**Background**

We run soil-bed trials for space programmes and build our own test equipment. A client plans a 300 kg Mars rover. Before its running gear is frozen, we need a six-wheel locomotion test model: a driving chassis without science payload, for sand, slopes and rocks in our hall. We will build two a year.

**Goals**

- 115 kg in all, so that each wheel presses on the soil as it would on Mars, with about 185 N. On level ground the six loads agree within a tenth.
- All wheels stay down over 250 mm rocks; it climbs a 250 mm step.
- It stands on a 40° slope with the power off.
- At least 60 m/h. It turns on the spot, moves sideways, and frees dug-in wheels by stepping them forward.
- It raises itself from a stowed state, belly on the lander's platform.
- Mean pressure under a wheel is at most 30 kPa, even on firm soil.
- At least 280 mm of clearance under the body.

**Constraints**

- Standing size: at most 1,600 mm wide and 2,000 mm long, for the hall's gate.
- A wheel takes at most 330 mm by 135 mm. No rubber or air, which the flight wheel cannot use.
- Supply: 28 V, 40 A, by cable. People beside it or at the desk can stop it; releasing a stop must not restart it.
- A drill dummy, 630 mm wide, sits ahead of the body, 430 mm above the ground. It has two M8 bolts at each end, 52 mm apart, and loads each end with 300 N. The tail carries the outline of a ground radar, about 300 mm wide and 180 mm long.
- It hangs level from one crane hook.
- Dry sand and dust, 10 to 40 °C.
- Cost: at most 250,000 dollars each.
- We have a general prototype shop (sheet work, machining, welding, printing) and suppliers for castings, forgings, mouldings, extrusions, springs, gears, coatings and electronics.

## Design

**Keeping six wheels on the ground**

300 kg on Mars weighs what 113 kg weighs here, so the mass and the wheel load are one target. I size the joints for 210 N a wheel, because a machine this full of actuators will tend to be heavy.

Sprung legs lose first. A spring that holds its load within a tenth over 250 mm needs 250 / 0.1 = 2.5 m of static deflection. Rockers with a differential would work, but the differential has to cross the body, where the electronics and the lifting gear go. I choose three free bogies, which carry the body at three points and need no link.

Each side bogie joins a front and a centre wheel, 640 mm apart. A 250 mm rock under one tilts it asin(250/640) = 23°, so its stops stand at ±30°. The rear bogie lies across, with wheels 1,200 mm apart. The same rock tilts it 12°, and a second one under the front wheel on the other side rolls the body about 5° against it. That makes 17°, so it stops at ±18°; the cables on its beam then still pass some 25 mm under the tail plates. The side pivots lie midway between their wheels. All six wheels then carry alike if the centre of mass lies 23 mm ahead of the middle of the 1,420 mm wheelbase; trim weights bring it near.

Moving sideways rules out skid steering, so every wheel steers through ±92°. A joint at the top of each leg does both the stepping, with a 35° stride, and the stowing, with 140°. That makes eighteen powered joints. At a stride of 37.5° front and centre wheels would meet.

**A metal wheel that gives**

A rigid wheel touches firm ground along a line and fails the pressure target. Mine is 285 mm across, 299 mm over twelve grousers, and 120 mm wide. Three rows of wave springs, hard-rolled 301 strip of 28 x 0.6 mm, join the hub to a 1 mm tread. I estimate that it sinks 5 mm at 200 N. The flat is then 75 mm long, and 210 N / (75 x 120 mm) = 23 kPa. Two discs stop the tread after 10 mm. The hard strip would soften at a weld, so springs and tread are clamped and riveted.

The drive sits in the hub's cup and the leg comes down outside, so the steering axis passes through the wheel's centre. Stones have 12 mm between wheel and leg.

**What each joint must give**

Drive: a wheel's share on 40° is 135 N, or 20 N m; lifting its own load up a step takes 210 N x 0.1495 m = 31 N m. A 26 mm brushed motor gives 39 mN m, of which its magnetic detent takes 10. Through 35:1 and 101:1, with half lost, 29 x 3,535 / 2 = 51 N m. With the strain-wave stage alone the motor would need about 1 N m, some 25 times as much. I rate the drive at 50 N m, with a 70 N m peak.

Steering: at a friction of 1, scrubbing takes at most 210 N x 0.06 m = 13 N m. The same unit with a 23:1 gearhead gives 34.

Deployment: standing takes 210 N x 0.085 m = 18 N m, the end of a stride 45, and rising from the belly 210 N x 0.27 m = 57. The hard case is a wedged wheel. The drive's peak pulls 70 / 0.1495 = 468 N at the ground, 0.41 m below this axis: 192 N m. A 32 mm motor and a larger strain-wave set give 140 N m rated and 200 at peak.

The detents hold without power or leads: 10 mN m x 3,535 = 35 N m at a drive, and 30 x 3,500 = 105 N m at a deployment joint, against 20 and 69 on the slope if the wheels share alike.

In every powered joint a preloaded thin bearing pair takes outside loads past the gear. The worst tilts are 468 N x 0.349 m = 163 N m at the steering and 192 + 210 N x 0.086 m = 210 N m at a deployment joint whose wheel pulls sideways; the bearings' catalogue must confirm both. Spring-loaded PTFE lips and O-rings keep sand out.

**Legs, beams and frame**

Two rovers a year and the cost limit rule out dies and moulds. Pieces are turned, milled, laser-cut, folded or printed. Drive and steering share one housing and one gear size, so twelve of the eighteen actuators are built almost alike.

Legs and brackets are milled from 7075. Leg and head are two pieces, because an L from one block would be mostly chips.

With both wheels of a side bogie wedged and pulling across their levers, the pivot sees 2 x 468 N x 0.425 m, about 400 N m about the vertical; I take 410. The hardest-worked tube is the rear beam's, whose wedged wheel stands 0.585 m from the weld: 468 N x 0.585 m = 274 N m, or 274,000 / 4,390 = 62 MPa in a 50 x 40 x 2 mm box. The wheel's load adds 210 N x 544 mm / 4,990 = 23 MPa, and twist comes on top. Welded 6061 keeps only about 100 MPa beside the seam, so the beams are titanium grade 2, which yields near 275 MPa and needs no heat treatment afterwards. Only the beams get this dear metal.

Each bogie rocks on a 42CrMo4 stub shaft with two 32005 X taper roller bearings. Their load centres lie about 57 mm apart, so they see about 7.2 kN each, of 32 kN static rating.

A welded body would have to be machined whole to bring its pivot seats true. I use 6061 plates, mostly 10 mm thick, laser-cut, tabbed or dowelled, and screwed. Two bulkheads, 90 mm apart, straddle the side pivots and take 410 / 0.09 = 4.6 kN each, pulling or pushing. Their dowel holes are reamed together with the 3 mm floor's, so that both dowels share the load. The side plates run forward into horns for the drill dummy: 300 N x 159 mm on a neck 10 mm thick and 20 high gives 72 MPa.

**Power, leads and stopping**

Six boards, one a leg, limit the motors to 3, 1.25 and 1.25 A: 33 A together, plus 1 A for logic. Stop buttons on both electronics boxes and one at the desk act on a safety relay, which drops the motor supply. It closes again only after a separate reset.

Each actuator has one 5 mm cable, clamped along the outside of the beams; those for steering and drive loop on over the moving joints. Plugs of 17, 12 and 8 poles prevent a mix-up within a leg. Outside cables can snag, but they can be changed without opening a joint.

**Putting it together**

Actuators are built and run first. The frame is screwed together with its pivot shafts and squared, the floor is reamed to it, then deck and boxes go on. Welded beams receive their bearings and hang on their shafts; legs, harness and wheels follow. For service a wheel comes off with five screws, and the boards lie open under a lid and a hood.

**Check against the brief**

- Mass: missed. Body 46.8, bogies 25.9, steering units 15, legs 18.6 and wheels 22.2 kg make about 128 kg, or 210 N a wheel. Without the 6.3 kg of trim it is still 122. Before release some 13 kg must come off the body: the trim, if the electronics boxes can move forward instead, and the rest by pocketing plates and deck, whose stresses must then be worked out again. The model doesn't have the lighter body yet. If that falls short, may a counterweight on the hall's crane carry the remainder by the lifting eye?
- Equal loads: 208 to 213 N by estimate, without the drill dummy; to be weighed. Its 600 N would make that 386 at front and centre, 157 at the rear: does it act while driving?
- 250 mm rocks: met for one at a time, and with one under a rear wheel and another under the front wheel on the other side: the rear bogie then needs 17° of its 18°. Missed with a third under that side's centre wheel: it would need 24°, where the beam's cables would all but touch the tail plates. Missed too with both rear wheels and a front one up: a side bogie would need 33° of its 30°. Unless the client rules out three rocks at once, the stop slots must be longer and the cables rerouted. Climbing the step: to be tested.
- 40° slope: to be tested. The detents suffice at equal wheel loads, but the downhill wheels carry more. A side bogie's lower wheel may take nearly both loads: 40 and 138 N m, against 35 and 105. Gear friction, to be measured before release, must make up the rest; else the detents must be stronger. Until the test is passed, a line from the frame to an anchor uphill must hold the rover on every slope, or 128 kg could run down on someone. Across the slope I estimate 940 MPa in the springs, of 1,300 at yield; their fatigue is still to be worked out.
- Speed: met, 8.3°/s on a 142.5 mm radius, 74 m/h.
- Turning, sideways travel, stepping and rising: met in range and torque; stepping out of sand to be tested.
- Ground pressure: 23 kPa estimated, with the grousers buried; to be tested. Missed where they can't sink in: two 1 x 120 mm edges then bear 875 kPa, so the grousers need a broader foot.
- Clearance: met, 310 mm with the grousers buried.
- Size: met. 1,394 mm wide and 1,719 long; 1,522 and 1,742 at the worst steering angle.
- Wheel: met, 299 x 121 mm over its screw heads, all metal.
- Supply: met, 34 A, or 37 A if every current limit is 8% high; the 35 A main breaker may then trip, so the limits must be calibrated first. Stopping: to be tested.
- Dummies: met, 632 mm between the horns, holes 52 mm apart and 432 mm up, 72 MPa in the neck of some 240 at yield; the radar box is 306 mm wide and 188 long.
- Lifting: the eye, rated 230 kg, stands within 2 mm of the estimated centre of mass; level hang to be tested.
- Dust and temperature: to be tested.
- Cost: not costed; to be priced before release. Shared actuators, catalogue gears, brushed motors, cut plates and no tooling serve it.

Weak spots: the spring bands' edges move an estimated 4.7 mm sideways on the slope, of 7.5 mm free. Floor and front bulkheads are a matched set. The rear frame is sized for one wedged wheel, 468 N x 0.669 m = 313 N m. Both wedged in opposite senses would give up to 626, and both side bogies twisted alike would double the load on the floor's dowels. So wherever wheels are to pull against each other, as in a turn on the spot, the computer must hold each drive to 35 N m, half its peak: 2 x 234 N x 0.669 m is 313 N m again, and the 31 N m for a step are still there. It must never step left and right legs in opposite senses. Neither rule is in the model yet. A wedged centre wheel's weight can add 18 N m to the 192, which is more than the deployment's 200, so that joint may give way first. At its 1.25 A limit the drive can even give 78 N m. Before release that limit must come down to 66 N m, or (200 - 18) / 0.41 = 444 N at the ground.

design.py (build123d, millimetres) builds the pieces and their assembly, and ends with product, the parts list, where each made piece names the folder of its shop programs. Its other words: bodies: what moves as one, the first standing still; joins: how the copies of a body hold; joints: a tree, each at 0 in the pose drawn; stops: copies that meet at the end of a range; couples: gears, screws, belts and cables; cables: drawn only; order: each copy with the way it comes from, and how far; show: about six seconds of the product at work; stands: false if it is held, hung or bolted down; mounted: what a wall, door or bench holds; yearly: how many are made in a year; spec: the ratings, loads, sizes and flows of such a product; drives: what moves each axis; tolerances: datums, sizes and fits that matter, by piece. Part 1 of 4:

FILE: design.py
"""Six-wheel Mars rover locomotion test model: three passive bogies, six legs, eighteen actuators."""
import math
from collections import defaultdict
from itertools import product as pairs

from build123d import *


def sin(a): return math.sin(math.radians(a))
def cos(a): return math.cos(math.radians(a))
def tan(a): return math.tan(math.radians(a))
def polar(r, a): return r * cos(a), r * sin(a)
def circle_of(pcd, angles): return [polar(pcd / 2, a) for a in angles]
def wider(section, more): return [(d + more, *rest) for d, *rest in section]


# Layout: x forward, y to the left, heights from the wheel axes in level stance
TRACK = 1200
FRONT_X, CENTRE_X, REAR_X = 710, 70, -710
PIVOT_X, CROSS_X = (FRONT_X + CENTRE_X) / 2, -495
CORNER_OFFSET, CENTRE_OFFSET = 47, 85  # deployment axis to steering axis
KNEE_Z, VEE = 260, 6  # height of the deployment axes; rise of every bogie arm
FRONT_RUN, CENTRE_RUN = FRONT_X - CORNER_OFFSET - PIVOT_X, PIVOT_X - CENTRE_X - CENTRE_OFFSET
PIVOT_Z = KNEE_Z - FRONT_RUN * tan(VEE)
CENTRE_KNEE_Z = PIVOT_Z + CENTRE_RUN * tan(VEE)
RIGHT_TILT, LEFT_TILT, REAR_ROLL = 11, 2, 1.5
SIDE_SWING, REAR_SWING, STEER_RANGE, WALK_ANGLE, STOW_ANGLE = 30, 18, 92, 35, 140  # front and centre wheels would meet at a stride of 37.5

# Threads and fits
PITCH = {2: 0.4, 3: 0.5, 4: 0.7, 5: 0.8, 6: 1.0, 8: 1.25, 10: 1.5}
CLEAR = {2: 2.4, 3: 3.4, 4: 4.5, 5: 5.5, 6: 6.6, 8: 9.0}
FINE = 1.0  # pitch of ring threads, sockets and sensor stems
SLIP, LEAD = 0.04, 0.5  # play of a pilot on its diameter; lead-in chamfer
PIN_PLAY, PRESS, SEAL_GRIP = 0.1, 0.02, 0.08  # a dowel in the mating part; in its own seat; a lip seal in its seat

# Drive and steering actuator: output face at z = 0, mounting face at z = ACT_L
ACT_D, ACT_L, WAIST_D, CAVITY_D, NOSE_Z = 98, 104, 86, 80, 1
MAIN_ID, MAIN_OD, MAIN_Z, MAIN_W = 70, 86, 9, 16  # thin-section duplex bearing
SEAL_THREAD, LOCK_THREAD, TRACK_D, SEAL_OD = 88, 68, 75, 82
SPLINE_D, SPLINE_Z, SPLINE_W, HAT_D, HAT_T = 60, 8, 6.5, 70, 3  # size 17 strain-wave set, silk-hat type
STEP_Z, WEB_Z, WEB_TOP = 39, 41, 48
MOTOR_D, MOTOR_FLANGE_T, MOTOR_END, SHAFT_D, SHAFT_FLAT = 26, 2.5, 99, 6, 2.5
PILOT_D, PILOT_H, SPIGOT_D, ORING_D, ORING_DEPTH = 30, 3, CAVITY_D - 0.1, 83.6, 1.2
OUT_PCD, MOUNT_PCD, MOUNT_TAP, MOUNT_PIN_DEPTH = 54, 90, 9.5, 6
# The wave generator goes in last, through a port in the output shaft, into the mouth of the flexspline that already lies round in its circular spline.
# A pressed plug shuts the port and carries the pilot; it lies just under the output face, and has a thread to draw it by
PORT_D, PORT_SEAT_D, PORT_SEAT_Z, PORT_GRIP, PORT_SINK, PULL_TAP = 43.5, 45, 5, 0.04, 0.2, 4
OUT_PIN, MOUNT_PIN, STOP_PIN = 4, 3, 4
BOLT_ANGLES = range(60, 360, 60)  # five screws; the dowel takes the sixth place
SPLINE_HOLES, HAT_HOLES = circle_of(54, range(15, 360, 30)), circle_of(64, range(15, 360, 30))
MOTOR_HOLES, WAVE_HOLES = circle_of(36, range(60, 360, 120)), circle_of(16, (90, 270))
LEAD_HOLE, LEAD_HOLE_D = (37.6, 0), 3
# Ring potentiometer: three uneven screws put the track's dead gap at the lead's hole; a lug keys the wiper, whose brush lies opposite the output's dowel
POT_PCD, POT_T, POT_TAP, WIPER_T, WIPER_GRIP, KEY_D, KEY_DEPTH = 75, 4, 3.6, 2, 0.1, 4, 3
POT_SCREWS = circle_of(POT_PCD, (75, 180, 285))
INLET_R, COIL_R, COIL_Z, MOTOR_PLUG, MOTOR_PLUG_SIZE = 26, 31, 86, (16, 0, 66), (10, 14, 8)  # the way of the lead from the socket to the motor
STOP_R, STOP_ARC, RELIEF_W, RELIEF_Z = 49, 98, 6, 6.5  # a pin on the driven link runs in a relief of the rim
LOCK_Z, LOCK_H, LOCK_D, OUTPUT_TOP = MAIN_Z + MAIN_W, 6, 76, 31.5
SPANNER_W, SPANNER_H, SPANNER_DEPTH, SPANNER_PIN, SPANNER_PCD = 5, 3, 1.5, 3, 81
COUPLING_D, COUPLING_Z, COUPLING_H, WAVE_BORE, WAVE_Z = 22, 16, 8, 10, 13.5
GEAR_RATIO, END_TAP = 101, 9  # a screw in the gearhead shaft's end draws the coupling against its collar

# Deployment actuator: the ground's force has a lever of 410 mm here, against 150 at the drive, so its gear is a size 25 set of the cup type.
# Its output end is that of the others, KNEE_MORE wider
KNEE_MORE, KNEE_D, KNEE_WAIST_D, KNEE_CAVITY_D, KNEE_RATIO = 10, 110, 98, 88, -100
KNEE_SPIGOT_D, KNEE_ORING_D = SPIGOT_D + KNEE_CAVITY_D - CAVITY_D, ORING_D + KNEE_CAVITY_D - CAVITY_D
CUP_D, CUP_ROOM_D, CUP_BOSS_D, CUP_BOSS_T, CUP_Z, CUP_TAP = 63, 68, 40, 3.5, 25, 14.5  # the flexspline, on the output shaft
RING_D, RING_Z, RING_W, RING_BOLTS = 85, 47, 10, 16  # the circular spline, on the housing's web
MOTOR_PLATE_Z, MOTOR_PLATE_T = RING_Z + RING_W, 8
MOTOR_PLATE_TOP, KNEE_HUB_Z = MOTOR_PLATE_Z + MOTOR_PLATE_T, 42
KNEE_MOTOR_D, KNEE_MOTOR_END, KNEE_SHAFT_D, KNEE_MOTOR_PLUG = 32, 160, 8, (20, 0, 78)
KNEE_OUT_PCD, KNEE_OUT_TAP, KNEE_MOUNT_PCD, KNEE_MOUNT_TAP = 60, 15, 100, 11
KNEE_PIN, KNEE_PIN_DEPTH, KNEE_PIN_OUT, KNEE_MOUNT_PIN = 6, 10, 6, 4
KNEE_ANGLES = range(45, 360, 45)  # seven screws; the dowel takes the eighth place
KNEE_LEAD_HOLE, *RING_HOLES = circle_of(POT_PCD, [k * 360 / RING_BOLTS for k in range(RING_BOLTS)])  # the potentiometer's lead takes one hole
KNEE_POT_SCREWS, KNEE_POT_SINK = circle_of(POT_PCD, [(k + 0.5) * 360 / RING_BOLTS for k in (3, 7, 12)]), 3
CUP_HOLES, KNEE_MOTOR_HOLES = circle_of(30, range(0, 360, 45)), circle_of(42, range(60, 360, 120))
KNEE_STOP_R, KNEE_STOP_ARC, KNEE_RELIEF_W, KNEE_RELIEF_Z = 55, 91, 8, 9
KNEE_INLET_R, CAN_D, CAN_WALL, CAN_GRIP, CAN_TOP = 32, 40, 2, 0.06, KNEE_MOTOR_END - ACT_L + 5  # the motor's end stands through the end fitting, in a can

# Half sections of turned pieces: (diameter, z) or (diameter, z, chamfer)
HOUSING = [(SEAL_THREAD, NOSE_Z), (ACT_D, NOSE_Z, LEAD), (ACT_D, 44), (WAIST_D, 54), (WAIST_D, 80), (ACT_D, 90), (ACT_D, ACT_L, LEAD),
           (ORING_D, ACT_L), (ORING_D, ACT_L - ORING_DEPTH), (CAVITY_D, ACT_L - ORING_DEPTH, 0.3), (CAVITY_D, WEB_TOP), (MOTOR_D, WEB_TOP, LEAD),
           (MOTOR_D, WEB_Z), (HAT_D, WEB_Z), (HAT_D, STEP_Z, 0.3), (CAVITY_D, STEP_Z), (CAVITY_D, LOCK_Z, 0.3), (MAIN_OD, LOCK_Z), (MAIN_OD, MAIN_Z, LEAD),
           (SEAL_THREAD + 0.4, MAIN_Z), (SEAL_THREAD + 0.4, MAIN_Z - 2), (SEAL_THREAD, MAIN_Z - 2)]
PILOT = [(0, -PILOT_H), (PILOT_D - SLIP, -PILOT_H, LEAD)]
OUTPUT_RIM = [(TRACK_D, 0, LEAD), (TRACK_D, MAIN_Z), (MAIN_ID, MAIN_Z), (MAIN_ID, LOCK_Z - 1, LEAD), (LOCK_THREAD - 1.6, LOCK_Z - 1),
              (LOCK_THREAD - 1.6, LOCK_Z + 1), (LOCK_THREAD, LOCK_Z + 1), (LOCK_THREAD, OUTPUT_TOP, 0.7), (SPLINE_D, OUTPUT_TOP, LEAD)]
OUTPUT = [(PORT_SEAT_D, 0, LEAD), *OUTPUT_RIM, (SPLINE_D, SPLINE_Z), (PORT_D, SPLINE_Z), (PORT_D, PORT_SEAT_Z), (PORT_SEAT_D, PORT_SEAT_Z)]
OUTPUT_PLUG = [*PILOT, (PILOT_D - SLIP, PORT_SINK), (PORT_SEAT_D + PORT_GRIP, PORT_SINK), (PORT_SEAT_D + PORT_GRIP, PORT_SEAT_Z, 0.3), (0, PORT_SEAT_Z)]
LOCK_RING = [(LOCK_THREAD, 0), (LOCK_D, 0, 0.3), (LOCK_D, LOCK_H, 0.3), (LOCK_THREAD, LOCK_H)]
SEAL_RING = [(TRACK_D + 0.6, NOSE_Z, 0.3), (SEAL_THREAD, NOSE_Z, 0.7), (SEAL_THREAD, MAIN_Z - 2, 0.7), (MAIN_OD - 0.6, MAIN_Z - 2), (MAIN_OD - 0.6, MAIN_Z),
             (SEAL_OD, MAIN_Z, 0.3), (SEAL_OD, 3.5), (TRACK_D + 0.6, 3.5)]
COUPLING = [(SHAFT_D, WAVE_Z), (WAVE_BORE - SLIP, WAVE_Z, 0.3), (WAVE_BORE - SLIP, COUPLING_Z), (COUPLING_D, COUPLING_Z, 0.3),
            (COUPLING_D, COUPLING_Z + COUPLING_H, 0.3), (SHAFT_D, COUPLING_Z + COUPLING_H, 0.3)]
KNEE_HOUSING = [(SEAL_THREAD + KNEE_MORE, NOSE_Z), (KNEE_D, NOSE_Z, LEAD), (KNEE_D, 44), (KNEE_WAIST_D, 54), (KNEE_WAIST_D, 78), (KNEE_D, 88), (KNEE_D, ACT_L, LEAD),
                (KNEE_ORING_D, ACT_L), (KNEE_ORING_D, ACT_L - ORING_DEPTH), (KNEE_CAVITY_D, ACT_L - ORING_DEPTH, 0.3), (KNEE_CAVITY_D, MOTOR_PLATE_TOP - 2),
                (RING_D, MOTOR_PLATE_TOP - 2, LEAD), (RING_D, RING_Z), (CUP_ROOM_D, RING_Z), (CUP_ROOM_D, STEP_Z, LEAD), *wider(HOUSING[-7:], KNEE_MORE)]
KNEE_OUTPUT = [*PILOT, (PILOT_D - SLIP, 0), *wider(OUTPUT_RIM, KNEE_MORE), (SPLINE_D + KNEE_MORE, CUP_Z + 1.5), (CUP_BOSS_D, CUP_Z + 1.5, 0.3),
               (CUP_BOSS_D, CUP_Z), (0, CUP_Z)]
MOTOR_PLATE = [(KNEE_MOTOR_D, 0), (RING_D - 0.1, 0, LEAD), (RING_D - 0.1, MOTOR_PLATE_T, 0.3), (KNEE_MOTOR_D, MOTOR_PLATE_T, LEAD)]
CAN = [(CAN_D - 2 * CAN_WALL, -PILOT_H - CAN_WALL, LEAD), (CAN_D + 4, -PILOT_H - CAN_WALL, 0.3), (CAN_D + 4, -PILOT_H), (CAN_D + CAN_GRIP, -PILOT_H), (CAN_D + CAN_GRIP, 8),
       (CAN_D - 0.4, 10), (CAN_D - 0.4, CAN_TOP, 1), (0, CAN_TOP), (0, CAN_TOP - CAN_WALL), (CAN_D - 2 * CAN_WALL, CAN_TOP - CAN_WALL)]

# Wheel: axis z, outboard +z
WHEEL_D, WHEEL_W, TREAD_T, GROUSERS = 285, 120, 1, 12
SEAM_AT, SEAM_GAP, STRAP_W, STRAP_RIVET, STRAP_ZS = 21, 0.6, 30, 8, (-53, -35, 35, 53)  # the tread's ends meet under a riveted strap
GROUSER_W, GROUSER_H, GROUSER_T = 14, 7, 1
HUB_D, HUB_ID, HUB_LAND_D, HUB_FLOOR_Z, HUB_FLOOR_T, HUB_FACE_D, HUB_END = 140, 130, 143, -50, 6, 110, -59
# The springs, strip hard-rolled to a yield of 1300 MPa, sink 5 mm under a wheel's 200 N. Near 420 N, at 830 MPa, the tread comes to lie on two bump discs.
# The drive's rated torque takes them to 580 MPa; its peak, with the wheel on its discs, or a 40 degree cross slope to 940.
# Each band stands SIDE_GAP from the discs. Its edges move sideways by 4.7 mm on a 40 degree cross slope, and by about 4 at the steering's peak or on a stone at the tread's edge
TRAVEL, DISC_T, DISC_GRIP, WINDOW_D, WINDOW_R = 10, 2, 0.1, 34, 100  # shrunk on, with windows for sand and fingers
DISC_D = WHEEL_D - 2 * (TREAD_T + TRAVEL)
SPRING_W, SPRING_T, SIDE_GAP, LOBES = 28, 0.6, 7.5, 6  # three rows of wave springs
HUB_LAND_Z, ROW_Z = SPRING_W / 2 + SIDE_GAP, SPRING_W + 2 * SIDE_GAP + DISC_T
CREST_R, CREST_ARC, SHOULDER_R, TROUGH_R, CREST_FLAT, TROUGH_FLAT = 60, 50, 14, 16, 8, 13  # each lobe is a mushroom: long flanks keep the stress low
SPRING_TONGUE, SPRING_GAP = 3.2, 0.5  # a band's ends lie side by side under one clamp strip, each on a screw of its own
STRIP_W, STRIP_T, STRIP_SCREWS, STRIP_TAP, RIVET_HOLE = 12, 3, (-8, 8), 7, 3.1
FLAT_DEPTH, FLAT_Z = 0.5, HUB_LAND_Z + DISC_T + 0.5  # every trough lies on a flat of the hub
HUB_Z = WHEEL_D / 2 + GROUSER_H + (PIVOT_X - CENTRE_X) * sin(RIGHT_TILT) - PIVOT_Z * (1 - cos(RIGHT_TILT))
OUTER_SEAT, MIDDLE_SEAT = HUB_D - 2 * FLAT_DEPTH, HUB_LAND_D - 2 * FLAT_DEPTH
ROWS = [(-ROW_Z, OUTER_SEAT, 0), (0, MIDDLE_SEAT, 180 / LOBES), (ROW_Z, OUTER_SEAT, 0)]  # place, seat, first crest
HUB = [(PILOT_D, HUB_FLOOR_Z - HUB_FLOOR_T), (HUB_FACE_D, HUB_FLOOR_Z - HUB_FLOOR_T), (HUB_FACE_D, HUB_END, LEAD), (HUB_D, HUB_END, 1), (HUB_D, -HUB_LAND_Z),
       (HUB_LAND_D, -HUB_LAND_Z), (HUB_LAND_D, HUB_LAND_Z), (HUB_D, HUB_LAND_Z), (HUB_D, WHEEL_W / 2, 1), (HUB_ID, WHEEL_W / 2, LEAD),
       (HUB_ID, HUB_FLOOR_Z), (PILOT_D, HUB_FLOOR_Z, LEAD)]

# Leg, leg head and bracket: y outboard from the wheel's middle plane
# Stones pass between wheel and leg: 12 mm at the side, 20 mm over the grousers
LEG_Y, LEG_T, LEG_WEB, LEG_R, LEG_HALF, LEG_TOP, LEG_BORE, BOSS_BORE = 72, 20, 5, 51, 44, 207, 56, 72
BOSS_H = LEG_Y - HUB_FLOOR_Z - ACT_L
HEAD_Z, HEAD_T, HEAD_R, SADDLE_R, SADDLE_Y, REBATE = 170, 12, 40, 52.5, 36, 2
HEAD_BOLTS = list(pairs((-30, 30), (HEAD_Z + 8, HEAD_Z + 28)))
HEAD_TAP, HEAD_SINK, DRIVE_SINK, STEER_SINK = 12, 8, 5, 5.5
COVER_T, COVER_HOLES, GUARD_T, GUARD_HOLES = 1.5, list(pairs((-39, 39), (62, 154))), 2, circle_of(87, (0, 180, 240, 300))
CHANNEL = [(-30, -30, 28), (30, -30, 28), (30, HEAD_Z - 8, 8), (10, HEAD_Z - 8, 6), (10, LEG_TOP - 10, 4), (-10, LEG_TOP - 10, 4),
           (-10, HEAD_Z - 8, 6), (-30, HEAD_Z - 8, 8)]
GASKET_W, GASKET_T, GASKET_SEAT = 3, 1.5, 1  # foam round the channel, squeezed by a third
SOCKET_D, SOCKET_Z = 12, 11.5  # M12 x 1 circular connector, IEC 61076-2-101
STEER_Z = HEAD_Z + HEAD_T
LID_Z, LID_T, LID_R, NECK_HALF = STEER_Z + ACT_L, 10, 51, 40
CHEEK_Y, CHEEK_T, CHEEK_R, KNEE_CLOCK, KNEE_STOP = 57, 12, 46, 112.5, 40  # the pin stops a side leg's inward swing at 36 degrees
KNEE_Y = CHEEK_Y + CHEEK_T
LID_SOCKET = (8, INLET_R)

# Bogie beams: box tubes welded to milled fittings
BEAM_H, BEAM_W, BEAM_WALL, TONGUE_L, TONGUE_PLAY, VENT_D = 50, 40, 2, 12, 0.4, 3
EYE_R, EYE_WALL, EYE_FLOOR, EYE_CHORD, EYE_LUG, EYE_GUIDE, LUG_BORE, LUG_DEPTH = 58, 3, 8, 44, 80, 70, 25, 36
CORNER_L, CORNER_H, CORNER_PAD, CORNER_BORE, CORNER_GUIDE = 48, 54, 3, 25, (-6, 24)
BEAM_Y = TRACK / 2 - KNEE_Y - ACT_L - BEAM_W / 2
REAR_PIVOT_Z = KNEE_Z - (BEAM_Y - BEAM_W / 2) * tan(VEE)
DRUM_D, DRUM_L, DRUM_LUG, DRUM_GUIDE = 76, 80, 56, 45
FRONT_TUBE, CENTRE_TUBE = (run / cos(VEE) - DRUM_LUG - EYE_LUG for run in (FRONT_RUN, CENTRE_RUN))
CROSS_TUBE = (BEAM_Y - BEAM_W / 2) / cos(VEE) - DRUM_LUG
ARM_TUBE = CROSS_X - CORNER_L / 2 - REAR_X - CORNER_OFFSET - EYE_LUG

# Bogie pivot: z outward from the frame
UNEVEN = (40, 140, 225, 315)  # the shaft and the cap go on one way only
PEDESTAL_L, FLANGE_T, PIVOT_PCD, REAR_CLOCK = 29, 11, 54, 90  # the rear shaft stands a quarter turned, with its pins in the short slots
PIVOT_HOLES = circle_of(PIVOT_PCD, UNEVEN)
DRUM_Z = PEDESTAL_L + FLANGE_T + 1
# Two tapered roller bearings 32005 X, back to back. 410 N m from a wedged wheel puts 7.2 kN on each, of 32 kN static rating
JOURNAL_D, SEAT_D, CONE_W, CONE_Z, CUP_INSET, SPACER_L, SPACER_ID, LIP_OD, SHOULDER_D = 25, 47, 15, 8, 3.5, 34, 42, 44, 30
# The locknut seats on the inner spacer and a pack of shims, which is chosen to the measured bearings for 0.02 of preload: 0.4 to 1.2 thick over their tolerances.
# The cap's spigot clamps the cups while its flange is still CAP_NIP off the drum (0.16 with the narrowest cups); an O-ring shuts that gap
SHIM_T, CAP_NIP, CAP_ORING, CAP_ORING_D, CAP_ORING_DEPTH = 0.5, 0.4, 2, 52.6, 1.2
SEAT_Z, NUT_Z = CONE_Z + CUP_INSET, DRUM_Z + CONE_Z + 2 * CONE_W + SPACER_L
STUB_END, STUB_BORE, NOSE_D, NOSE_L = NUT_Z + 15, 9, 21, 6.5
STEM_D, STEM_L, STEM_FLAT, STEM_SET_Z, SENSOR_H = 10, 8, 4.5, STUB_END - 3.5, 12  # a set screw on the stem's flat clocks the potentiometer
BELLOWS_Z, BELLOWS_D, BELLOWS_L, BELLOWS_STUB = SENSOR_H + 1, 12, 16, 11
MOUTH_D, MOUTH_T = 38, 2.8  # the lip that the seal stops on
SWING_R, SWING_PIN, SWING_SLOT, SWING_DEPTH = 30, 8, 8.4, 10
SWING_PINS, WASHER_T = circle_of(2 * SWING_R, (90, 270)), 1.6
CAP_HOLES, CAP_T, CAP_TAP, CAP_ROOM, CAP_NECK_D, CAP_NECK_BORE, CAP_NECK_ROOM, CAP_SET_Z, CAP_TOP = circle_of(62, UNEVEN), 6, 8, 21, 26, 20, 38, 43, 48
PEDESTAL = [(20, -4), (PILOT_D - SLIP, -4, LEAD), (PILOT_D - SLIP, 0), (DRUM_D, 0, LEAD), (DRUM_D, PEDESTAL_L, LEAD), (PILOT_D, PEDESTAL_L, LEAD),
            (PILOT_D, PEDESTAL_L - 4), (20, PEDESTAL_L - 4)]
STUB = [(STUB_BORE, PEDESTAL_L - PILOT_H), (PILOT_D - SLIP, PEDESTAL_L - PILOT_H, LEAD), (PILOT_D - SLIP, PEDESTAL_L), (DRUM_D, PEDESTAL_L, LEAD),
        (DRUM_D, DRUM_Z - 1, LEAD), (SHOULDER_D, DRUM_Z - 1), (SHOULDER_D, DRUM_Z + CONE_Z, LEAD), (JOURNAL_D, DRUM_Z + CONE_Z), (JOURNAL_D, NUT_Z - 2, LEAD),
        (22.6, NUT_Z - 2), (22.6, NUT_Z + 1), (JOURNAL_D, NUT_Z + 1), (JOURNAL_D, STUB_END - NOSE_L, 1), (NOSE_D, STUB_END - NOSE_L), (NOSE_D, STUB_END, 0.3),
        (STEM_D, STUB_END, 0.3), (STEM_D, STUB_END - STEM_L - 1), (STUB_BORE, STUB_END - STEM_L - 1)]
CAP_Z = DRUM_Z + DRUM_L + CAP_NIP
CAP_TIP = NUT_Z - CUP_INSET - CAP_Z
CAP = [(LIP_OD, CAP_TIP), (SEAT_D - SLIP, CAP_TIP, LEAD), (SEAT_D - SLIP, 0), (DRUM_D, 0, LEAD), (DRUM_D, CAP_T, LEAD), (50, CAP_T), (50, CAP_ROOM + 4, 2),
       (CAP_NECK_D, CAP_ROOM + 4), (CAP_NECK_D, CAP_TOP, 1), (SHAFT_D, CAP_TOP), (SHAFT_D, CAP_NECK_ROOM, 0.3), (CAP_NECK_BORE, CAP_NECK_ROOM),
       (CAP_NECK_BORE, CAP_ROOM), (LIP_OD, CAP_ROOM)]
INNER_SPACER_L = SPACER_L - SHIM_T
INNER_SPACER = [(JOURNAL_D + 0.2, 0, 0.3), (SHOULDER_D, 0, 0.3), (SHOULDER_D, INNER_SPACER_L, 0.3), (JOURNAL_D + 0.2, INNER_SPACER_L, 0.3)]
OUTER_SPACER = [(SPACER_ID, 0, 0.3), (SEAT_D - 0.1, 0, LEAD), (SEAT_D - 0.1, SPACER_L, LEAD), (SPACER_ID, SPACER_L, 0.3)]

# Body: plates, tabbed into one another and screwed
PLATE, FLOOR_T, DECK_T, EDGE_TAP, TAB_H, TAB_PLAY = 10, 3, 5, 12, 30, 0.6
BODY_Y = BEAM_Y - DRUM_Z - DRUM_L / 2
TAIL_X = CROSS_X + DRUM_Z + DRUM_L / 2
INNER_Y, LEDGE_Y = BODY_Y - PLATE, BODY_Y + 4
FLOOR_Z, DECK_Z, SILL = 176, 388, 48  # top of the floor, underside of the deck, plate above a pivot
SILL_Z, REAR_SILL_Z = PIVOT_Z + SILL, REAR_PIVOT_Z + SILL
REAR_WALL_X, MID_WALL_X = -270, 55
DECK_REAR, DECK_FRONT, TAIL_Y, TAIL_TOP = -337, 76, 148, 415
TALL_JOINT = (282, 215, 350)  # heights of the tab, then the screws
# A side bogie twists its pivot about the vertical with up to 410 N m. A bulkhead on each side of the pivots takes that as 4.6 kN of pull or push:
# four screws and a dowel hold each of its milled ends, and six screws and two dowels pass the force into the floor
STRADDLE, FRONT_BOLTS, FRONT_DOWEL_Z, FRONT_FEET, FLOOR_DOWEL_YS, DOWEL_L = 45, (184, 197, 259, 271), 228, range(-275, 276, 110), (-110, 110), 16
FRONT_WALLS = [PIVOT_X + s * STRADDLE for s in (-1, 1)]
# The rear bogie twists its plate with up to 310 N m: it is thick, dowelled and bolted at its milled ends, and screwed to the floor
REAR_T, REAR_BOLTS, REAR_DOWELS, REAR_TAP, REAR_FEET, DOWEL_FIT = 20, (187, 221, 255), (204, 238), 18, (-110, -55, 55, 110), 0.02
REAR_PLATE_X = TAIL_X + REAR_T / 2
# Each side plate runs on, under the notch ahead of its pivot, into the horn that carries the drill: 300 N at the horn's tip give 75 MPa in that neck.
NOTCH_X, NECK_Z, NOSE_X = FRONT_WALLS[1] + 8, FLOOR_Z + 20, 534
HORN = [(NOSE_X, FLOOR_Z), (572, 222, 20), (580, 268, 20), (620, 318, 7), (604, 332, 7), (556, 290, 30), (488, NECK_Z, 8)]
HORN_HOLES = [(566, 276), (602, 314)]
SIDE_OUTLINE = [(-285, FLOOR_Z), *HORN, (NOTCH_X, NECK_Z, 8), (NOTCH_X, SILL_Z, 3), (230, SILL_Z, 40), (DECK_FRONT + 6, DECK_Z, 10), (-285, DECK_Z)]
SIDE_WINDOW = [(-253, 190, 28), (33, 190, 28), (33, 357, 28), (-253, 357, 28)]
RADAR_FRONT, RADAR_REAR, RADAR_Z, RADAR_SLOPE, RADAR_LIP, SHEET_T, BEND_R = -569, -752, 268, 9, 58, 2, 2
RADAR_REAR_Z = RADAR_Z + (RADAR_FRONT - RADAR_REAR) * tan(RADAR_SLOPE)
TAIL_OUTLINE = [(REAR_WALL_X - PLATE / 2, FLOOR_Z), (REAR_WALL_X - PLATE / 2, DECK_Z), (DECK_REAR - 6, DECK_Z, 5), (DECK_REAR - 20, TAIL_TOP, 8),
                (RADAR_REAR, TAIL_TOP), (RADAR_REAR, RADAR_REAR_Z, 4), (RADAR_FRONT, RADAR_Z, 4), (RADAR_FRONT, 350, 20), (-375, 350, 40),
                (-375, REAR_SILL_Z, 20), (TAIL_X - PLATE, REAR_SILL_Z, 6), (TAIL_X - PLATE, FLOOR_Z)]
TAIL_WINDOW = [(-355, 200, 15), (-305, 200, 15), (-305, 360, 15), (-355, 360, 15)]
SKIN, RIM = 2.5, 15  # what a pocket in a plate's inner face leaves
TAIL_POCKET = [(RADAR_REAR + RIM, RADAR_REAR_Z + RIM, 10), (RADAR_FRONT - RIM, RADAR_Z + RIM + 4, 10), (RADAR_FRONT - RIM, 350 + RIM, 10), (-430, 350 + RIM, 10),
               (-430, TAIL_TOP - RIM, 10), (RADAR_REAR + RIM, TAIL_TOP - RIM, 10)]
FLOOR_OUTLINE = [(NOSE_X + 2, -LEDGE_Y, 3), (NOSE_X + 2, LEDGE_Y, 3), (-285, LEDGE_Y, 10), (-452, 180, 10), (-452, -180, 10), (-285, -LEDGE_Y, 10)]
FLOOR_SLOT = (-365, 0, 70, 50)  # x, y, length, width
RAIL_X, RAIL_H, RAIL_SCREWS = 517, 36, (184, 204)  # a rail braces the horns
SIDE_FEET, TAIL_FEET, WALL_FEET = (-240, 20, 130, 240, 315, PIVOT_X, 504), (-390, -300), (-200, 0, 200)
DECK_FEET, DECK_WALL_FEET = (-230, -100, 30), (-90, 90)
YOKE_T, YOKE_TOP, LIFT_X, YOKE_BOLTS, YOKE_TAP, EYE_BOLT = 20, 760, 20, (230, 335), 18, 10  # the eye lies over the centre of mass
YOKE_REAR, YOKE_FRONT = REAR_WALL_X + PLATE / 2, MID_WALL_X - PLATE / 2
TRIM_X, TRIM_Y, TRIM_L, TRIM_H, TRIM_T, STUD_SPAN, STUD_Z, BAR_H, BAR_T = -102, 262, 270, 120, 3, 220, 264, 30, 6
TRIM_FEET = (-90, 90)
# The side holders trim across; bars behind the front rail bring the centre of mass to where all six wheels carry alike
FRONT_WEIGHTS, FRONT_WEIGHT_L, FRONT_WEIGHT_H, FRONT_WEIGHT_T, FRONT_STUDS = 4, 600, 32, 8, [(y, FLOOR_Z + RAIL_H / 2) for y in (-260, 260)]
DECK_WINDOW = (-108, 70, 290, 90)  # x, y, length, width: between the boxes
GYRO_AT, GYRO_SIZE, GYRO_HOLES = (-250, 325), (100, 90, 96), list(pairs((-38, 38), (-33, 33)))

# Electronics boxes: x from the middle of the box, y outboard from it
BOX_X, BOX_L, BOX_W, BOX_H = (DECK_REAR + DECK_FRONT) / 2, DECK_FRONT - DECK_REAR, 200, 125
BOX_Y, BOX_Z = BODY_Y - BOX_W / 2, DECK_Z + DECK_T
WALL_X, WALL_BOLTS, WALL_SIDE_Z, PANEL_AT, PANEL_D = (BOX_L - PLATE) / 2, (-60, 60), 25, (65, 70), 20  # M20 x 1.5 panel threads
HOOD_H, HOOD_EDGE, LID_EDGE, HOOD_BOLT, LID_BOLT_YS = BOX_H - SHEET_T, 50, 62, 82, (-60, 30)  # the lid laps over the hood
BOARD_L, BOARD_W, BOARD_T, BOARD_Y, BOARD_XS, BOARD_LIFT = 120, 80, 1.6, 48, (-127, 0, 127), 10
BOARD_HOLES, AXIS_PLUGS, AXIS_PLUG_Y = list(pairs((-55, 55), (-35, 35))), (-34, 0, 34), 28
BUS_PLUG, ANGLE_PLUG = (-26, -30), (26, -32)
HOOD_HOLE, NUT_T = 12.3, 3  # M12 x 1 necks
HOOD_SOCKETS = [[(x + dx, BOARD_Y + AXIS_PLUG_Y) for x in BOARD_XS] for dx in AXIS_PLUGS]  # deployment, steering, drive: each over its plug on the board
VENT_AT = (114, 30)  # x and height
STOP_AT, STOP_HOLE, GROMMET_AT, GROMMET_HOLE, GROMMET_BORE = (0, -60), 22.5, (-40, -55), 32, 26
BREAKER_AT = (BOARD_XS[0] / 2, BOARD_Y + AXIS_PLUG_Y)  # M12 x 1 neck
TERMINAL_AT, TERMINAL_SPAN, UNIT_AT, UNIT_SPAN = (100, -55), 110, (-130, -55), 90
RELAY_AT = (UNIT_AT[0], -16)  # in the right box
CABLE_D, CABLE_PITCH, CABLE_NIP, GUIDE_L, GUIDE_H, GUIDE_SCREW, SILL_GUIDE = 5, 6.5, 0.5, 10, 8, 14.5, 20
GUIDE_SCREWS = (-GUIDE_SCREW, GUIDE_SCREW)


# Drawing aids

def frame(origin=(0, 0, 0), z=(0, 0, 1), x=None):
    return Plane(origin=origin, z_dir=z, x_dir=x).location


def facing(z, points):
    return Locations(*[frame(p, z) for p in points])


def belt_runs(circles):
    """The straights of a line that runs anticlockwise round circles (x, y, r); a negative r is a hollow bend."""
    runs = []
    for (x0, y0, r0), (x1, y1, r1) in zip(circles, circles[1:] + circles[:1]):
        way = math.atan2(y1 - y0, x1 - x0) + math.asin((r0 - r1) / math.hypot(x1 - x0, y1 - y0))
        side = Vector(math.sin(way), -math.cos(way))
        runs.append((Vector(x0, y0) + side * r0, Vector(x1, y1) + side * r1))
    return runs


def belt(circles):
    """The face inside that line."""
    runs, edges = belt_runs(circles), []
    for (start, end), (after, _) in zip(runs, runs[1:] + runs[:1]):
        edges.append(Edge.make_line(start, end))
        if (after - end).length > 1e-6:
            edges.append(Edge.make_tangent_arc(end, end - start, after))
    return Face(Wire(edges))


def outline(corners):
    """The face inside corners (x, y) or (x, y, radius)."""
    if sum(a[0] * b[1] - b[0] * a[1] for a, b in zip(corners, corners[1:] + corners[:1])) < 0:
        corners = corners[::-1]
    spots, circles = [Vector(*c[:2]) for c in corners], []
    for k, corner in enumerate(corners):
        back, on = (spots[k - 1] - spots[k]).normalized(), (spots[(k + 1) % len(spots)] - spots[k]).normalized()
        r = corner[2] if len(corner) > 2 else 0
        centre = spots[k] + (back + on).normalized() * (r / sin(back.get_angle(on) / 2)) if r else spots[k]
        circles.append((centre.X, centre.Y, math.copysign(r, on.cross(back).Z)))
    return belt(circles)


def chamfered(section):
    """A half section as plain (diameter, z) points, its chamfers cut."""
    points = []
    for k, (d, z, *size) in enumerate(section):
        for other in (section[k - 1], section[(k + 1) % len(section)]) if size else ():
            step = size[0] / math.hypot((other[0] - d) / 2, other[1] - z)
            points.append((d + (other[0] - d) * step, z + (other[1] - z) * step))
        points += [] if size else [(d, z)]
    return points


def half_section(section):
    return Face(Wire.make_polygon([(d / 2, 0, z) for d, z in chamfered(section)]))


def ring(inner, outer, z0, z1, edge=0.0):
    size = (edge,) if edge else ()
    return [(inner, z0, *(size if inner else ())), (outer, z0, *size), (outer, z1, *size), (inner, z1, *(size if inner else ()))]


UPWARD, DOWNWARD = (Align.CENTER, Align.CENTER, Align.MIN), (Align.CENTER, Align.CENTER, Align.MAX)
UP, DOWN, PX, NX, PY, NY = (0, 0, 1), (0, 0, -1), (1, 0, 0), (-1, 0, 0), (0, 1, 0), (0, -1, 0)


def at_z(points, z): return [(x, y, z) for x, y in points]


def drilled(d, depth):
    Cylinder(d / 2, depth, align=DOWNWARD, mode=Mode.SUBTRACT)


def tapped(d, depth):
    drilled(d, depth)
    drilled(d - PITCH[d], depth + 3 * PITCH[d])


def reamed(d, depth):
    drilled(d - PRESS, depth)
    drilled(d - 0.2, depth + 1)


def led_in(d, size=LEAD):
    Cone(d / 2, d / 2 + size, size, align=DOWNWARD, mode=Mode.SUBTRACT)


def countersunk(d, depth):
    drilled(CLEAR[d], depth)
    led_in(CLEAR[d], (2.25 * d - CLEAR[d]) / 2)


def spigot(z, d=SPIGOT_D):
    """Enters the actuator housing below the face at z, and carries its O-ring."""
    revolve(half_section([(0, z), (0, z - PILOT_H), (d, z - PILOT_H, LEAD), (d, z)]), Axis.Z)


def arc_slot(r, middle, half, width):
    arc = Edge.make_three_point_arc(polar(r, middle - half), polar(r, middle), polar(r, middle + half))
    return Face(Wire([arc]).offset_2d(width / 2))


def turned(section):
    with BuildPart() as piece:
        revolve(half_section(section), Axis.Z)
    return piece.part


# Actuator

def make_actuator_housing():
    with BuildPart() as housing:
        revolve(half_section(HOUSING), Axis.Z)
        with facing(UP, at_z(circle_of(MOUNT_PCD, BOLT_ANGLES), ACT_L)):
            tapped(4, MOUNT_TAP)
        with Locations((MOUNT_PCD / 2, 0, ACT_L)):
            reamed(MOUNT_PIN, MOUNT_PIN_DEPTH)
        with Locations(*at_z(HAT_HOLES + MOTOR_HOLES, WEB_TOP)):
            drilled(3, WEB_TOP - WEB_Z)
        with Locations((*LEAD_HOLE, WEB_TOP)):
            drilled(LEAD_HOLE_D, WEB_TOP - STEP_Z)
        with Locations(*at_z(POT_SCREWS, WEB_TOP)):
            drilled(CLEAR[2], WEB_TOP - STEP_Z)
        extrude(arc_slot(STOP_R + 0.5, 180, STOP_ARC, RELIEF_W), RELIEF_Z, dir=UP, mode=Mode.SUBTRACT)
    return housing.part


def make_output_shaft():
    with BuildPart() as shaft:
        revolve(half_section(OUTPUT), Axis.Z)
        for d, spots in (5, circle_of(OUT_PCD, BOLT_ANGLES)), (OUT_PIN - PRESS, [(OUT_PCD / 2, 0)]), (3, SPLINE_HOLES):
            with Locations(*at_z(spots, SPLINE_Z)):
                drilled(d, SPLINE_Z)
        with Locations((SPLINE_D / 2, 0, OUTPUT_TOP)):
            drilled(KEY_D, KEY_DEPTH)
    return shaft.part


def make_output_plug():
    with BuildPart() as plug:
        revolve(half_section(OUTPUT_PLUG), Axis.Z)
        with facing(DOWN, [(0, 0, -PILOT_H)]):
            tapped(4, PULL_TAP)
    return plug.part


def lock_ring(more):
    with BuildPart() as lock:
        revolve(half_section(wider(LOCK_RING, more)), Axis.Z)
        with Locations((0, 0, LOCK_H)), PolarLocations((LOCK_D + more + SPANNER_W) / 2 - SPANNER_DEPTH, 4):
            drilled(SPANNER_W, SPANNER_H)
    return lock.part


def seal_ring(more):
    with BuildPart() as gland:
        revolve(half_section(wider(SEAL_RING, more)), Axis.Z)
        with facing(DOWN, at_z(circle_of(SPANNER_PCD + more, range(0, 360, 90)), NOSE_Z)):
            drilled(SPANNER_PIN, SPANNER_DEPTH)
    return gland.part


def make_lock_ring(): return lock_ring(0)
def make_seal_ring(): return seal_ring(0)
def make_knee_lock_ring(): return lock_ring(KNEE_MORE)
def make_knee_seal_ring(): return seal_ring(KNEE_MORE)


def make_coupling():
    with BuildPart() as coupling:
        revolve(half_section(COUPLING), Axis.Z)
        with Locations(*at_z(WAVE_HOLES, COUPLING_Z + COUPLING_H)):
            drilled(3, COUPLING_H)
        with facing(PX, [(COUPLING_D / 2, 0, COUPLING_Z + COUPLING_H / 2)]):
            drilled(3, COUPLING_D / 2)
    return coupling.part


def make_knee_housing():
    with BuildPart() as housing:
        revolve(half_section(KNEE_HOUSING), Axis.Z)
        with Locations(*at_z(circle_of(KNEE_MOUNT_PCD, KNEE_ANGLES), ACT_L)):
            tapped(5, KNEE_MOUNT_TAP)
        with Locations((KNEE_MOUNT_PCD / 2, 0, ACT_L)):
            reamed(KNEE_MOUNT_PIN, MOUNT_PIN_DEPTH)
        for d, spots in (4, RING_HOLES), (LEAD_HOLE_D, [KNEE_LEAD_HOLE]), (CLEAR[2], KNEE_POT_SCREWS):
            with Locations(*at_z(spots, RING_Z)):
                drilled(d, RING_Z - STEP_Z)
        with Locations(*at_z(KNEE_POT_SCREWS, RING_Z)):
            drilled(4.4, KNEE_POT_SINK)
        extrude(arc_slot(KNEE_STOP_R + 0.5, 180, KNEE_STOP_ARC, KNEE_RELIEF_W), KNEE_RELIEF_Z, dir=UP, mode=Mode.SUBTRACT)
    return housing.part


def make_knee_output_shaft():
    with BuildPart() as shaft:
        revolve(half_section(KNEE_OUTPUT), Axis.Z)
        with facing(DOWN, at_z(circle_of(KNEE_OUT_PCD, KNEE_ANGLES), 0)):
            tapped(6, KNEE_OUT_TAP)
        with facing(DOWN, [(KNEE_OUT_PCD / 2, 0, 0)]):
            reamed(KNEE_PIN, KNEE_PIN_DEPTH)
        with Locations(*at_z(CUP_HOLES, CUP_Z)):
            tapped(6, CUP_TAP)
        with Locations(((SPLINE_D + KNEE_MORE) / 2, 0, OUTPUT_TOP)):
            drilled(KEY_D, KEY_DEPTH)
    return shaft.part


def make_motor_plate():
    with BuildPart() as plate:
        revolve(half_section(MOTOR_PLATE), Axis.Z)
        for d, spots in (CLEAR[4], [KNEE_LEAD_HOLE, *RING_HOLES]), (3, KNEE_MOTOR_HOLES):
            with Locations(*at_z(spots, MOTOR_PLATE_T)):
                drilled(d, MOTOR_PLATE_T)
    return plate.part


def make_motor_can(): return turned(CAN)


# Wheel

def radial(r, angle, z=0):
    return frame((*polar(r, angle), z), (*polar(1, angle), 0), UP)


def troughs(first_crest):
    return [first_crest + (k + 0.5) * 360 / LOBES for k in range(LOBES)]


def output_holes(depth):
    """Pilot, screws and dowel of whatever an actuator drives, seen from that actuator."""
    drilled(PILOT_D, depth)
    led_in(PILOT_D)
    with Locations(*circle_of(OUT_PCD, BOLT_ANGLES)):
        drilled(CLEAR[5], depth)
    with Locations((OUT_PCD / 2, 0)):
        drilled(OUT_PIN + PIN_PLAY, depth)


def make_hub():
    with BuildPart() as hub:
        revolve(half_section(HUB), Axis.Z)
        with Locations((0, 0, HUB_FLOOR_Z)):
            output_holes(HUB_FLOOR_T)
        for z, seat, first in ROWS:
            low, high = sorted(math.copysign(v, z) for v in (FLAT_Z, WHEEL_W / 2)) if z else (-HUB_LAND_Z, HUB_LAND_Z)
            with Locations(*[radial(seat / 2, a, (low + high) / 2) for a in troughs(first)]):
                Box(high - low, 2 * STRIP_W, 2 * FLAT_DEPTH, align=UPWARD, mode=Mode.SUBTRACT)
            with Locations(*[radial(seat / 2, a, z + dz) for a in troughs(first) for dz in STRIP_SCREWS]):
                tapped(3, STRIP_TAP)
    return hub.part


def make_bump_disc():
    with BuildPart() as disc:
        revolve(half_section(ring(HUB_D - DISC_GRIP, DISC_D, 0, DISC_T)), Axis.Z)
        with Locations((0, 0, DISC_T)), PolarLocations(WINDOW_R, GROUSERS):
            drilled(WINDOW_D, DISC_T)
    return disc.part


CREST_TOP = math.sqrt((WHEEL_D / 2 - TREAD_T) ** 2 - (CREST_FLAT / 2) ** 2)


def wave(seat, inset=0.0):
    """The bends of a spring band's outer face, lobe by lobe: shoulder, crest, crest, shoulder, trough, trough."""
    crest = Vector(CREST_TOP - CREST_R, CREST_FLAT / 2)
    shoulder = crest + Vector(CREST_R - SHOULDER_R, 2 * SPRING_T).rotate(Axis.Z, CREST_ARC)
    trough, bends = seat / 2 + SPRING_T + TROUGH_R, []
    lobe = [(0, shoulder.X, -shoulder.Y, SHOULDER_R), (0, crest.X, -crest.Y, CREST_R), (0, crest.X, crest.Y, CREST_R), (0, shoulder.X, shoulder.Y, SHOULDER_R),
            (0.5, trough, -TROUGH_FLAT / 2, -TROUGH_R), (0.5, trough, TROUGH_FLAT / 2, -TROUGH_R)]
    for k, (on, x, y, r) in pairs(range(LOBES), lobe):
        a = (k + on) * 360 / LOBES
        bends.append((x * cos(a) - y * sin(a), x * sin(a) + y * cos(a), r - inset))
    return bends


def spring_band(seat):
    step = SPRING_TONGUE + SPRING_GAP / 2
    with BuildPart() as band:
        with BuildSketch():
            add(belt(wave(seat)))
            add(belt(wave(seat, SPRING_T)), mode=Mode.SUBTRACT)
        extrude(amount=SPRING_W / 2, both=True)
        with Locations(*[radial(WHEEL_D / 2, k * 360 / LOBES) for k in range(LOBES)]):
            drilled(RIVET_HOLE, 3)
        with Locations(*[radial(seat / 2 + 1, a, z) for a in troughs(0) for z in STRIP_SCREWS]):
            drilled(CLEAR[3], 3)
        with BuildSketch(radial(seat / 2, troughs(0)[0])):  # the stepped gap between its ends
            Rectangle(SPRING_GAP, 2 * step + SPRING_GAP)
            with Locations((SPRING_W / 4, -step), (-SPRING_W / 4, step)):
                Rectangle(SPRING_W / 2, SPRING_GAP)
        extrude(amount=2 * SPRING_T, both=True, mode=Mode.SUBTRACT)
    return band.part


def make_outer_spring(): return spring_band(OUTER_SEAT)
def make_middle_spring(): return spring_band(MIDDLE_SEAT)


def strip_with(width, d, holes):
    with BuildPart() as strip:
        with BuildSketch():
            RectangleRounded(SPRING_W, width, 1.5)
            with Locations(*[(x, 0) for x in holes]):
                Circle(d / 2, mode=Mode.SUBTRACT)
        extrude(amount=STRIP_T)
    return strip.part


def make_clamp_strip(): return strip_with(STRIP_W, CLEAR[3], STRIP_SCREWS)
def make_crest_strip(): return strip_with(CREST_FLAT, 3, [0])


def round_tread(length): return math.degrees(length / (WHEEL_D / 2))


STRAP_ANGLES = [SEAM_AT + s * round_tread(STRAP_RIVET) for s in (-1, 1)]
STRAP_HOLES = list(pairs(STRAP_ANGLES, STRAP_ZS))
TREAD_ARC = (SEAM_AT + round_tread(SEAM_GAP / 2), 360 - round_tread(SEAM_GAP))  # start and sweep
STRAP_ARC = (SEAM_AT - round_tread(STRAP_W / 2), round_tread(STRAP_W))
TREAD_HOLES = [(a, z) for a in range(0, 360, 360 // GROUSERS) for z, _, _ in ROWS] + STRAP_HOLES


def rolled_band(inner, arc, holes):
    with BuildPart() as band:
        revolve(half_section(ring(inner, inner + 2 * TREAD_T, -WHEEL_W / 2, WHEEL_W / 2)).rotate(Axis.Z, arc[0]), Axis.Z, arc[1])
        with Locations(*[radial(inner / 2 + 2, a, z) for a, z in holes]):
            drilled(RIVET_HOLE, 3)
    return band.part


def make_tread(): return rolled_band(WHEEL_D - 2 * TREAD_T, TREAD_ARC, TREAD_HOLES)

def make_seam_strap(): return rolled_band(WHEEL_D, STRAP_ARC, STRAP_HOLES)


def make_grouser():
    half, t = GROUSER_W / 2, GROUSER_T
    with BuildPart() as grouser:
        with BuildSketch(Plane.YZ):
            add(outline([(-half, GROUSER_H), (-half, 0, 2 * t), (half, 0, 2 * t), (half, GROUSER_H),
                         (half - t, GROUSER_H), (half - t, t, t), (t - half, t, t), (t - half, GROUSER_H)]))
        extrude(amount=WHEEL_W / 2, both=True)
        with Locations(*[(z, 0, t) for z, _, _ in ROWS]):
            drilled(RIVET_HOLE, t)
    return grouser.part


# Leg: upright and head are two pieces for a three-axis mill

def leg_outline():
    return belt([(0, 0, LEG_R), (LEG_HALF - 8, LEG_TOP - 8, 8), (8 - LEG_HALF, LEG_TOP - 8, 8)])


DRIVE_BOLTS = circle_of(MOUNT_PCD, [90 + a for a in BOLT_ANGLES])


def make_leg():
    with BuildPart() as leg:
        extrude(leg_outline(), LEG_T)
        Cylinder(LEG_R, BOSS_H, align=DOWNWARD)
        spigot(-BOSS_H)
        with BuildSketch(Plane.XY.offset(LEG_T)):
            add(outline(CHANNEL))
        extrude(amount=LEG_WEB - LEG_T, mode=Mode.SUBTRACT)
        with BuildSketch(Plane.XY.offset(LEG_T)):
            add(outline(CHANNEL))
            offset(amount=GASKET_W)
        extrude(amount=-GASKET_SEAT, mode=Mode.SUBTRACT)
        with Locations((0, HEAD_Z, 0)):
            Box(2 * LEG_R, LEG_TOP - HEAD_Z, REBATE, align=(Align.CENTER, Align.MIN, Align.MIN), mode=Mode.SUBTRACT)
        with Locations((0, 0, LEG_T)):
            drilled(LEG_BORE, LEG_T)
        drilled(BOSS_BORE, BOSS_H + PILOT_H)
        with Locations(*at_z(DRIVE_BOLTS, LEG_T)):
            drilled(CLEAR[4], LEG_T + BOSS_H)
            drilled(8, DRIVE_SINK)
        with facing(DOWN, [(0, MOUNT_PCD / 2, -BOSS_H)]):
            drilled(MOUNT_PIN + PIN_PLAY, MOUNT_PIN_DEPTH)
        with Locations(*at_z(HEAD_BOLTS, LEG_T)):
            drilled(CLEAR[6], LEG_T)
            drilled(11, HEAD_SINK)
        with Locations(*at_z(COVER_HOLES + GUARD_HOLES, LEG_T)):
            tapped(3, 6)
        with facing(PY, [(0, LEG_TOP, SOCKET_Z)]):
            drilled(SOCKET_D, 15)
    return leg.part


def make_cover_gasket():
    with BuildPart() as gasket:
        with BuildSketch():
            add(outline(CHANNEL))
            offset(amount=GASKET_W - 0.2)
            add(outline(CHANNEL), mode=Mode.SUBTRACT)
        extrude(amount=GASKET_T)
    return gasket.part


def make_leg_cover():
    with BuildPart() as cover:
        extrude(leg_outline(), COVER_T)
        with Locations(*at_z(COVER_HOLES + GUARD_HOLES, COVER_T)):
            drilled(CLEAR[3], COVER_T)
    return cover.part


def make_drive_cap():
    """The round cap over the leg's foot, which takes the rubbing of rocks."""
    with BuildPart() as cap:
        Cylinder(LEG_R, GUARD_T, align=UPWARD)
        with Locations(*at_z(GUARD_HOLES, GUARD_T)):
            drilled(CLEAR[3], GUARD_T)
    return cap.part


STEER_BOLTS = circle_of(OUT_PCD, [a - 90 for a in BOLT_ANGLES])


def make_leg_head():
    end = LEG_Y + REBATE
    with BuildPart() as head:
        extrude(belt([(0, 0, HEAD_R), (LEG_HALF - 4, end - 4, 4), (4 - LEG_HALF, end - 4, 4)]), LEG_TOP - HEAD_Z)
        with BuildSketch(Plane.XY.offset(HEAD_T)):
            Circle(SADDLE_R)
            with Locations((0, SADDLE_Y)):
                Rectangle(2 * SADDLE_R, SADDLE_R, align=(Align.CENTER, Align.MAX))
        extrude(amount=LEG_TOP - STEER_Z, mode=Mode.SUBTRACT)
        with Locations(frame((0, 0, HEAD_T), UP, NY)):
            output_holes(HEAD_T)
        with facing(DOWN, at_z(STEER_BOLTS, 0)):
            drilled(9.5, STEER_SINK)
        with Locations((0, STOP_R, HEAD_T)):
            drilled(STOP_PIN - PRESS, HEAD_T)
        with facing(PY, [(x, end, z - HEAD_Z) for x, z in HEAD_BOLTS]):
            tapped(6, HEAD_TAP)
    return head.part


LID_BOLTS = circle_of(MOUNT_PCD, [a - 90 for a in BOLT_ANGLES])


def knee_output(offset, height):
    """The deployment actuator's output face, with x toward its dowel."""
    return frame((offset, -KNEE_Y, height), NY, (math.copysign(1, offset) * cos(KNEE_CLOCK), 0, sin(KNEE_CLOCK)))


def knee_pin(offset, height):
    return offset - math.copysign(KNEE_STOP_R * sin(KNEE_STOP), offset), height - KNEE_STOP_R * cos(KNEE_STOP)


def bracket(offset, knee_z):
    """A lid for the steering actuator at z = 0, and a cheek for the deployment output."""
    height = knee_z - LID_Z
    pin, top = knee_pin(offset, height), height + CHEEK_R
    with BuildPart() as piece:
        with BuildSketch() as lid:
            Circle(LID_R)
            Rectangle(2 * NECK_HALF, CHEEK_Y + 1, align=(Align.CENTER, Align.MAX))
            with Locations((NECK_HALF, -CHEEK_Y)):
                Rectangle(20, 1, align=(Align.MIN, Align.MAX))
            fillet([v for v in lid.vertices() if abs(abs(v.X) - NECK_HALF) < 0.01 and -CHEEK_Y - 0.01 < v.Y < 0], 9)
        extrude(amount=LID_T)
        spigot(0)
        with BuildSketch(Plane.XZ.offset(CHEEK_Y)):
            add(belt([(*pin, 11), (offset, height, CHEEK_R), (-8, top - 4, 4), (-NECK_HALF, LID_T, 0), (-NECK_HALF, -8, 0)]))
        extrude(amount=CHEEK_T)
        with Locations(*at_z(LID_BOLTS, LID_T)):
            drilled(CLEAR[4], LID_T)
        with Locations((0, -MOUNT_PCD / 2, LID_T)):
            drilled(MOUNT_PIN + PIN_PLAY, LID_T)
        with Locations((*LID_SOCKET, LID_T)):
            drilled(SOCKET_D, LID_T + PILOT_H)
        with Locations(knee_output(offset, height)):
            drilled(PILOT_D, PILOT_H + 1)
            led_in(PILOT_D)
            with Locations(*circle_of(KNEE_OUT_PCD, KNEE_ANGLES)):
                drilled(CLEAR[6], CHEEK_T)
            with Locations((KNEE_OUT_PCD / 2, 0)):
                drilled(KNEE_PIN + PIN_PLAY, KNEE_PIN_OUT + 1)
        with facing(NY, [(pin[0], -KNEE_Y, pin[1])]):
            drilled(KNEE_PIN - PRESS, CHEEK_T)
        with Locations(*[(LID_SOCKET[0] + x, -CHEEK_Y - CHEEK_T / 2, top) for x in GUIDE_SCREWS]):
            tapped(3, 6.5)
    return piece.part


def make_corner_bracket_a(): return bracket(CORNER_OFFSET, KNEE_Z)
def make_corner_bracket_b(): return mirror(make_corner_bracket_a(), Plane.YZ)
def make_centre_bracket_a(): return bracket(CENTRE_OFFSET, CENTRE_KNEE_Z)
def make_centre_bracket_b(): return mirror(make_centre_bracket_a(), Plane.YZ)


# Bogies

TONGUE_H, TONGUE_W = BEAM_H - 2 * BEAM_WALL - TONGUE_PLAY, BEAM_W - 2 * BEAM_WALL - TONGUE_PLAY


def tongue(length=TONGUE_L):
    """Pilots a beam tube for welding; it stands on the present locations, x along the tube's height."""
    Box(TONGUE_H, TONGUE_W, length, align=UPWARD)


def make_end_fitting():
    with BuildPart() as fitting:
        with BuildSketch() as eye:
            Circle(EYE_R)
            Rectangle(EYE_LUG, BEAM_H, align=(Align.MIN, Align.CENTER))
            fillet([v for v in eye.vertices() if 0 < v.X < EYE_R], 10)
        extrude(amount=BEAM_W)
        spigot(0, KNEE_SPIGOT_D)
        with Locations(frame((EYE_LUG, 0, BEAM_W / 2), PX, PY)):
            tongue()
        with BuildSketch(Plane.XY.offset(EYE_FLOOR)) as cup:
            Circle(EYE_R - EYE_WALL)
            with Locations((EYE_CHORD, 0)):
                Rectangle(EYE_R, 2 * EYE_R, align=(Align.MIN, Align.CENTER), mode=Mode.SUBTRACT)
            fillet([v for v in cup.vertices() if v.X > 0], 10)
        extrude(amount=BEAM_W, mode=Mode.SUBTRACT)
        with Locations(*at_z(circle_of(KNEE_MOUNT_PCD, KNEE_ANGLES), EYE_FLOOR)):
            drilled(CLEAR[5], EYE_FLOOR)
        with facing(DOWN, [(KNEE_MOUNT_PCD / 2, 0, 0)]):
            drilled(KNEE_MOUNT_PIN + PIN_PLAY, MOUNT_PIN_DEPTH)
        for d, x in (CAN_D, 0), (SOCKET_D, -KNEE_INLET_R):
            with Locations((x, 0, EYE_FLOOR)):
                drilled(d, EYE_FLOOR + PILOT_H)
        with facing(DOWN, [(0, 0, -PILOT_H)]):
            led_in(CAN_D)
        with facing(PX, [(EYE_LUG + TONGUE_L, 0, BEAM_W / 2)]):
            drilled(LUG_BORE, LUG_DEPTH)
        with Locations(*[frame((EYE_GUIDE, s * BEAM_H / 2, BEAM_W / 2 + z), (0, s, 0)) for s in (-1, 1) for z in GUIDE_SCREWS]):
            tapped(3, 6.5)
    return fitting.part


def arm(side):
    """On a pivot housing: z along one arm of the beam, x upward."""
    return frame((0, 0, DRUM_L / 2), (side * cos(VEE), sin(VEE), 0), (-side * sin(VEE), cos(VEE), 0))


def make_pivot_housing():
    slack = math.degrees((SWING_SLOT - SWING_PIN) / 2 / SWING_R)
    with BuildPart() as housing:
        with BuildSketch(Plane.XY.offset((DRUM_L - BEAM_W) / 2)) as lugs:
            Circle(DRUM_D / 2)
            for a in VEE, 180 - VEE:
                with Locations(Rot(0, 0, a)):
                    Rectangle(DRUM_LUG, BEAM_H, align=(Align.MIN, Align.CENTER))
            fillet([v for v in lugs.vertices() if abs(math.hypot(v.X, v.Y) - DRUM_D / 2) < 0.01], 10)
        extrude(amount=BEAM_W)
        Cylinder(DRUM_D / 2, DRUM_L, align=UPWARD)
        with Locations(*[arm(s) * Pos(0, 0, DRUM_LUG) for s in (-1, 1)]):
            tongue()
        with Locations((0, 0, DRUM_L)):
            drilled(MOUTH_D, DRUM_L)
            drilled(LIP_OD, DRUM_L - MOUTH_T)
            drilled(SEAT_D, DRUM_L - SEAT_Z)
            drilled(CAP_ORING_D, CAP_ORING_DEPTH)
        with Locations((0, 0, DRUM_L - CAP_ORING_DEPTH)):
            led_in(SEAT_D)
        with facing(DOWN, [(0, 0, 0)]):
            led_in(MOUTH_D)
        with Locations(*at_z(CAP_HOLES, DRUM_L)):
            tapped(4, CAP_TAP)
        for middle, swing in zip(range(0, 360, 90), 2 * (REAR_SWING, SIDE_SWING)):  # the stop pins take the long slots at the sides, the short at the rear
            extrude(arc_slot(SWING_R, middle, swing - slack, SWING_SLOT), SWING_DEPTH, dir=UP, mode=Mode.SUBTRACT)
        with Locations(*[arm(s) * frame((BEAM_H / 2, y, DRUM_GUIDE), PX) for s in (-1, 1) for y in GUIDE_SCREWS]):
            tapped(3, 6.5)
    return housing.part


CORNER_SCREWS = [(CORNER_GUIDE[0] + r * cos(45), CORNER_GUIDE[1] - r * sin(45)) for r in GUIDE_SCREWS]
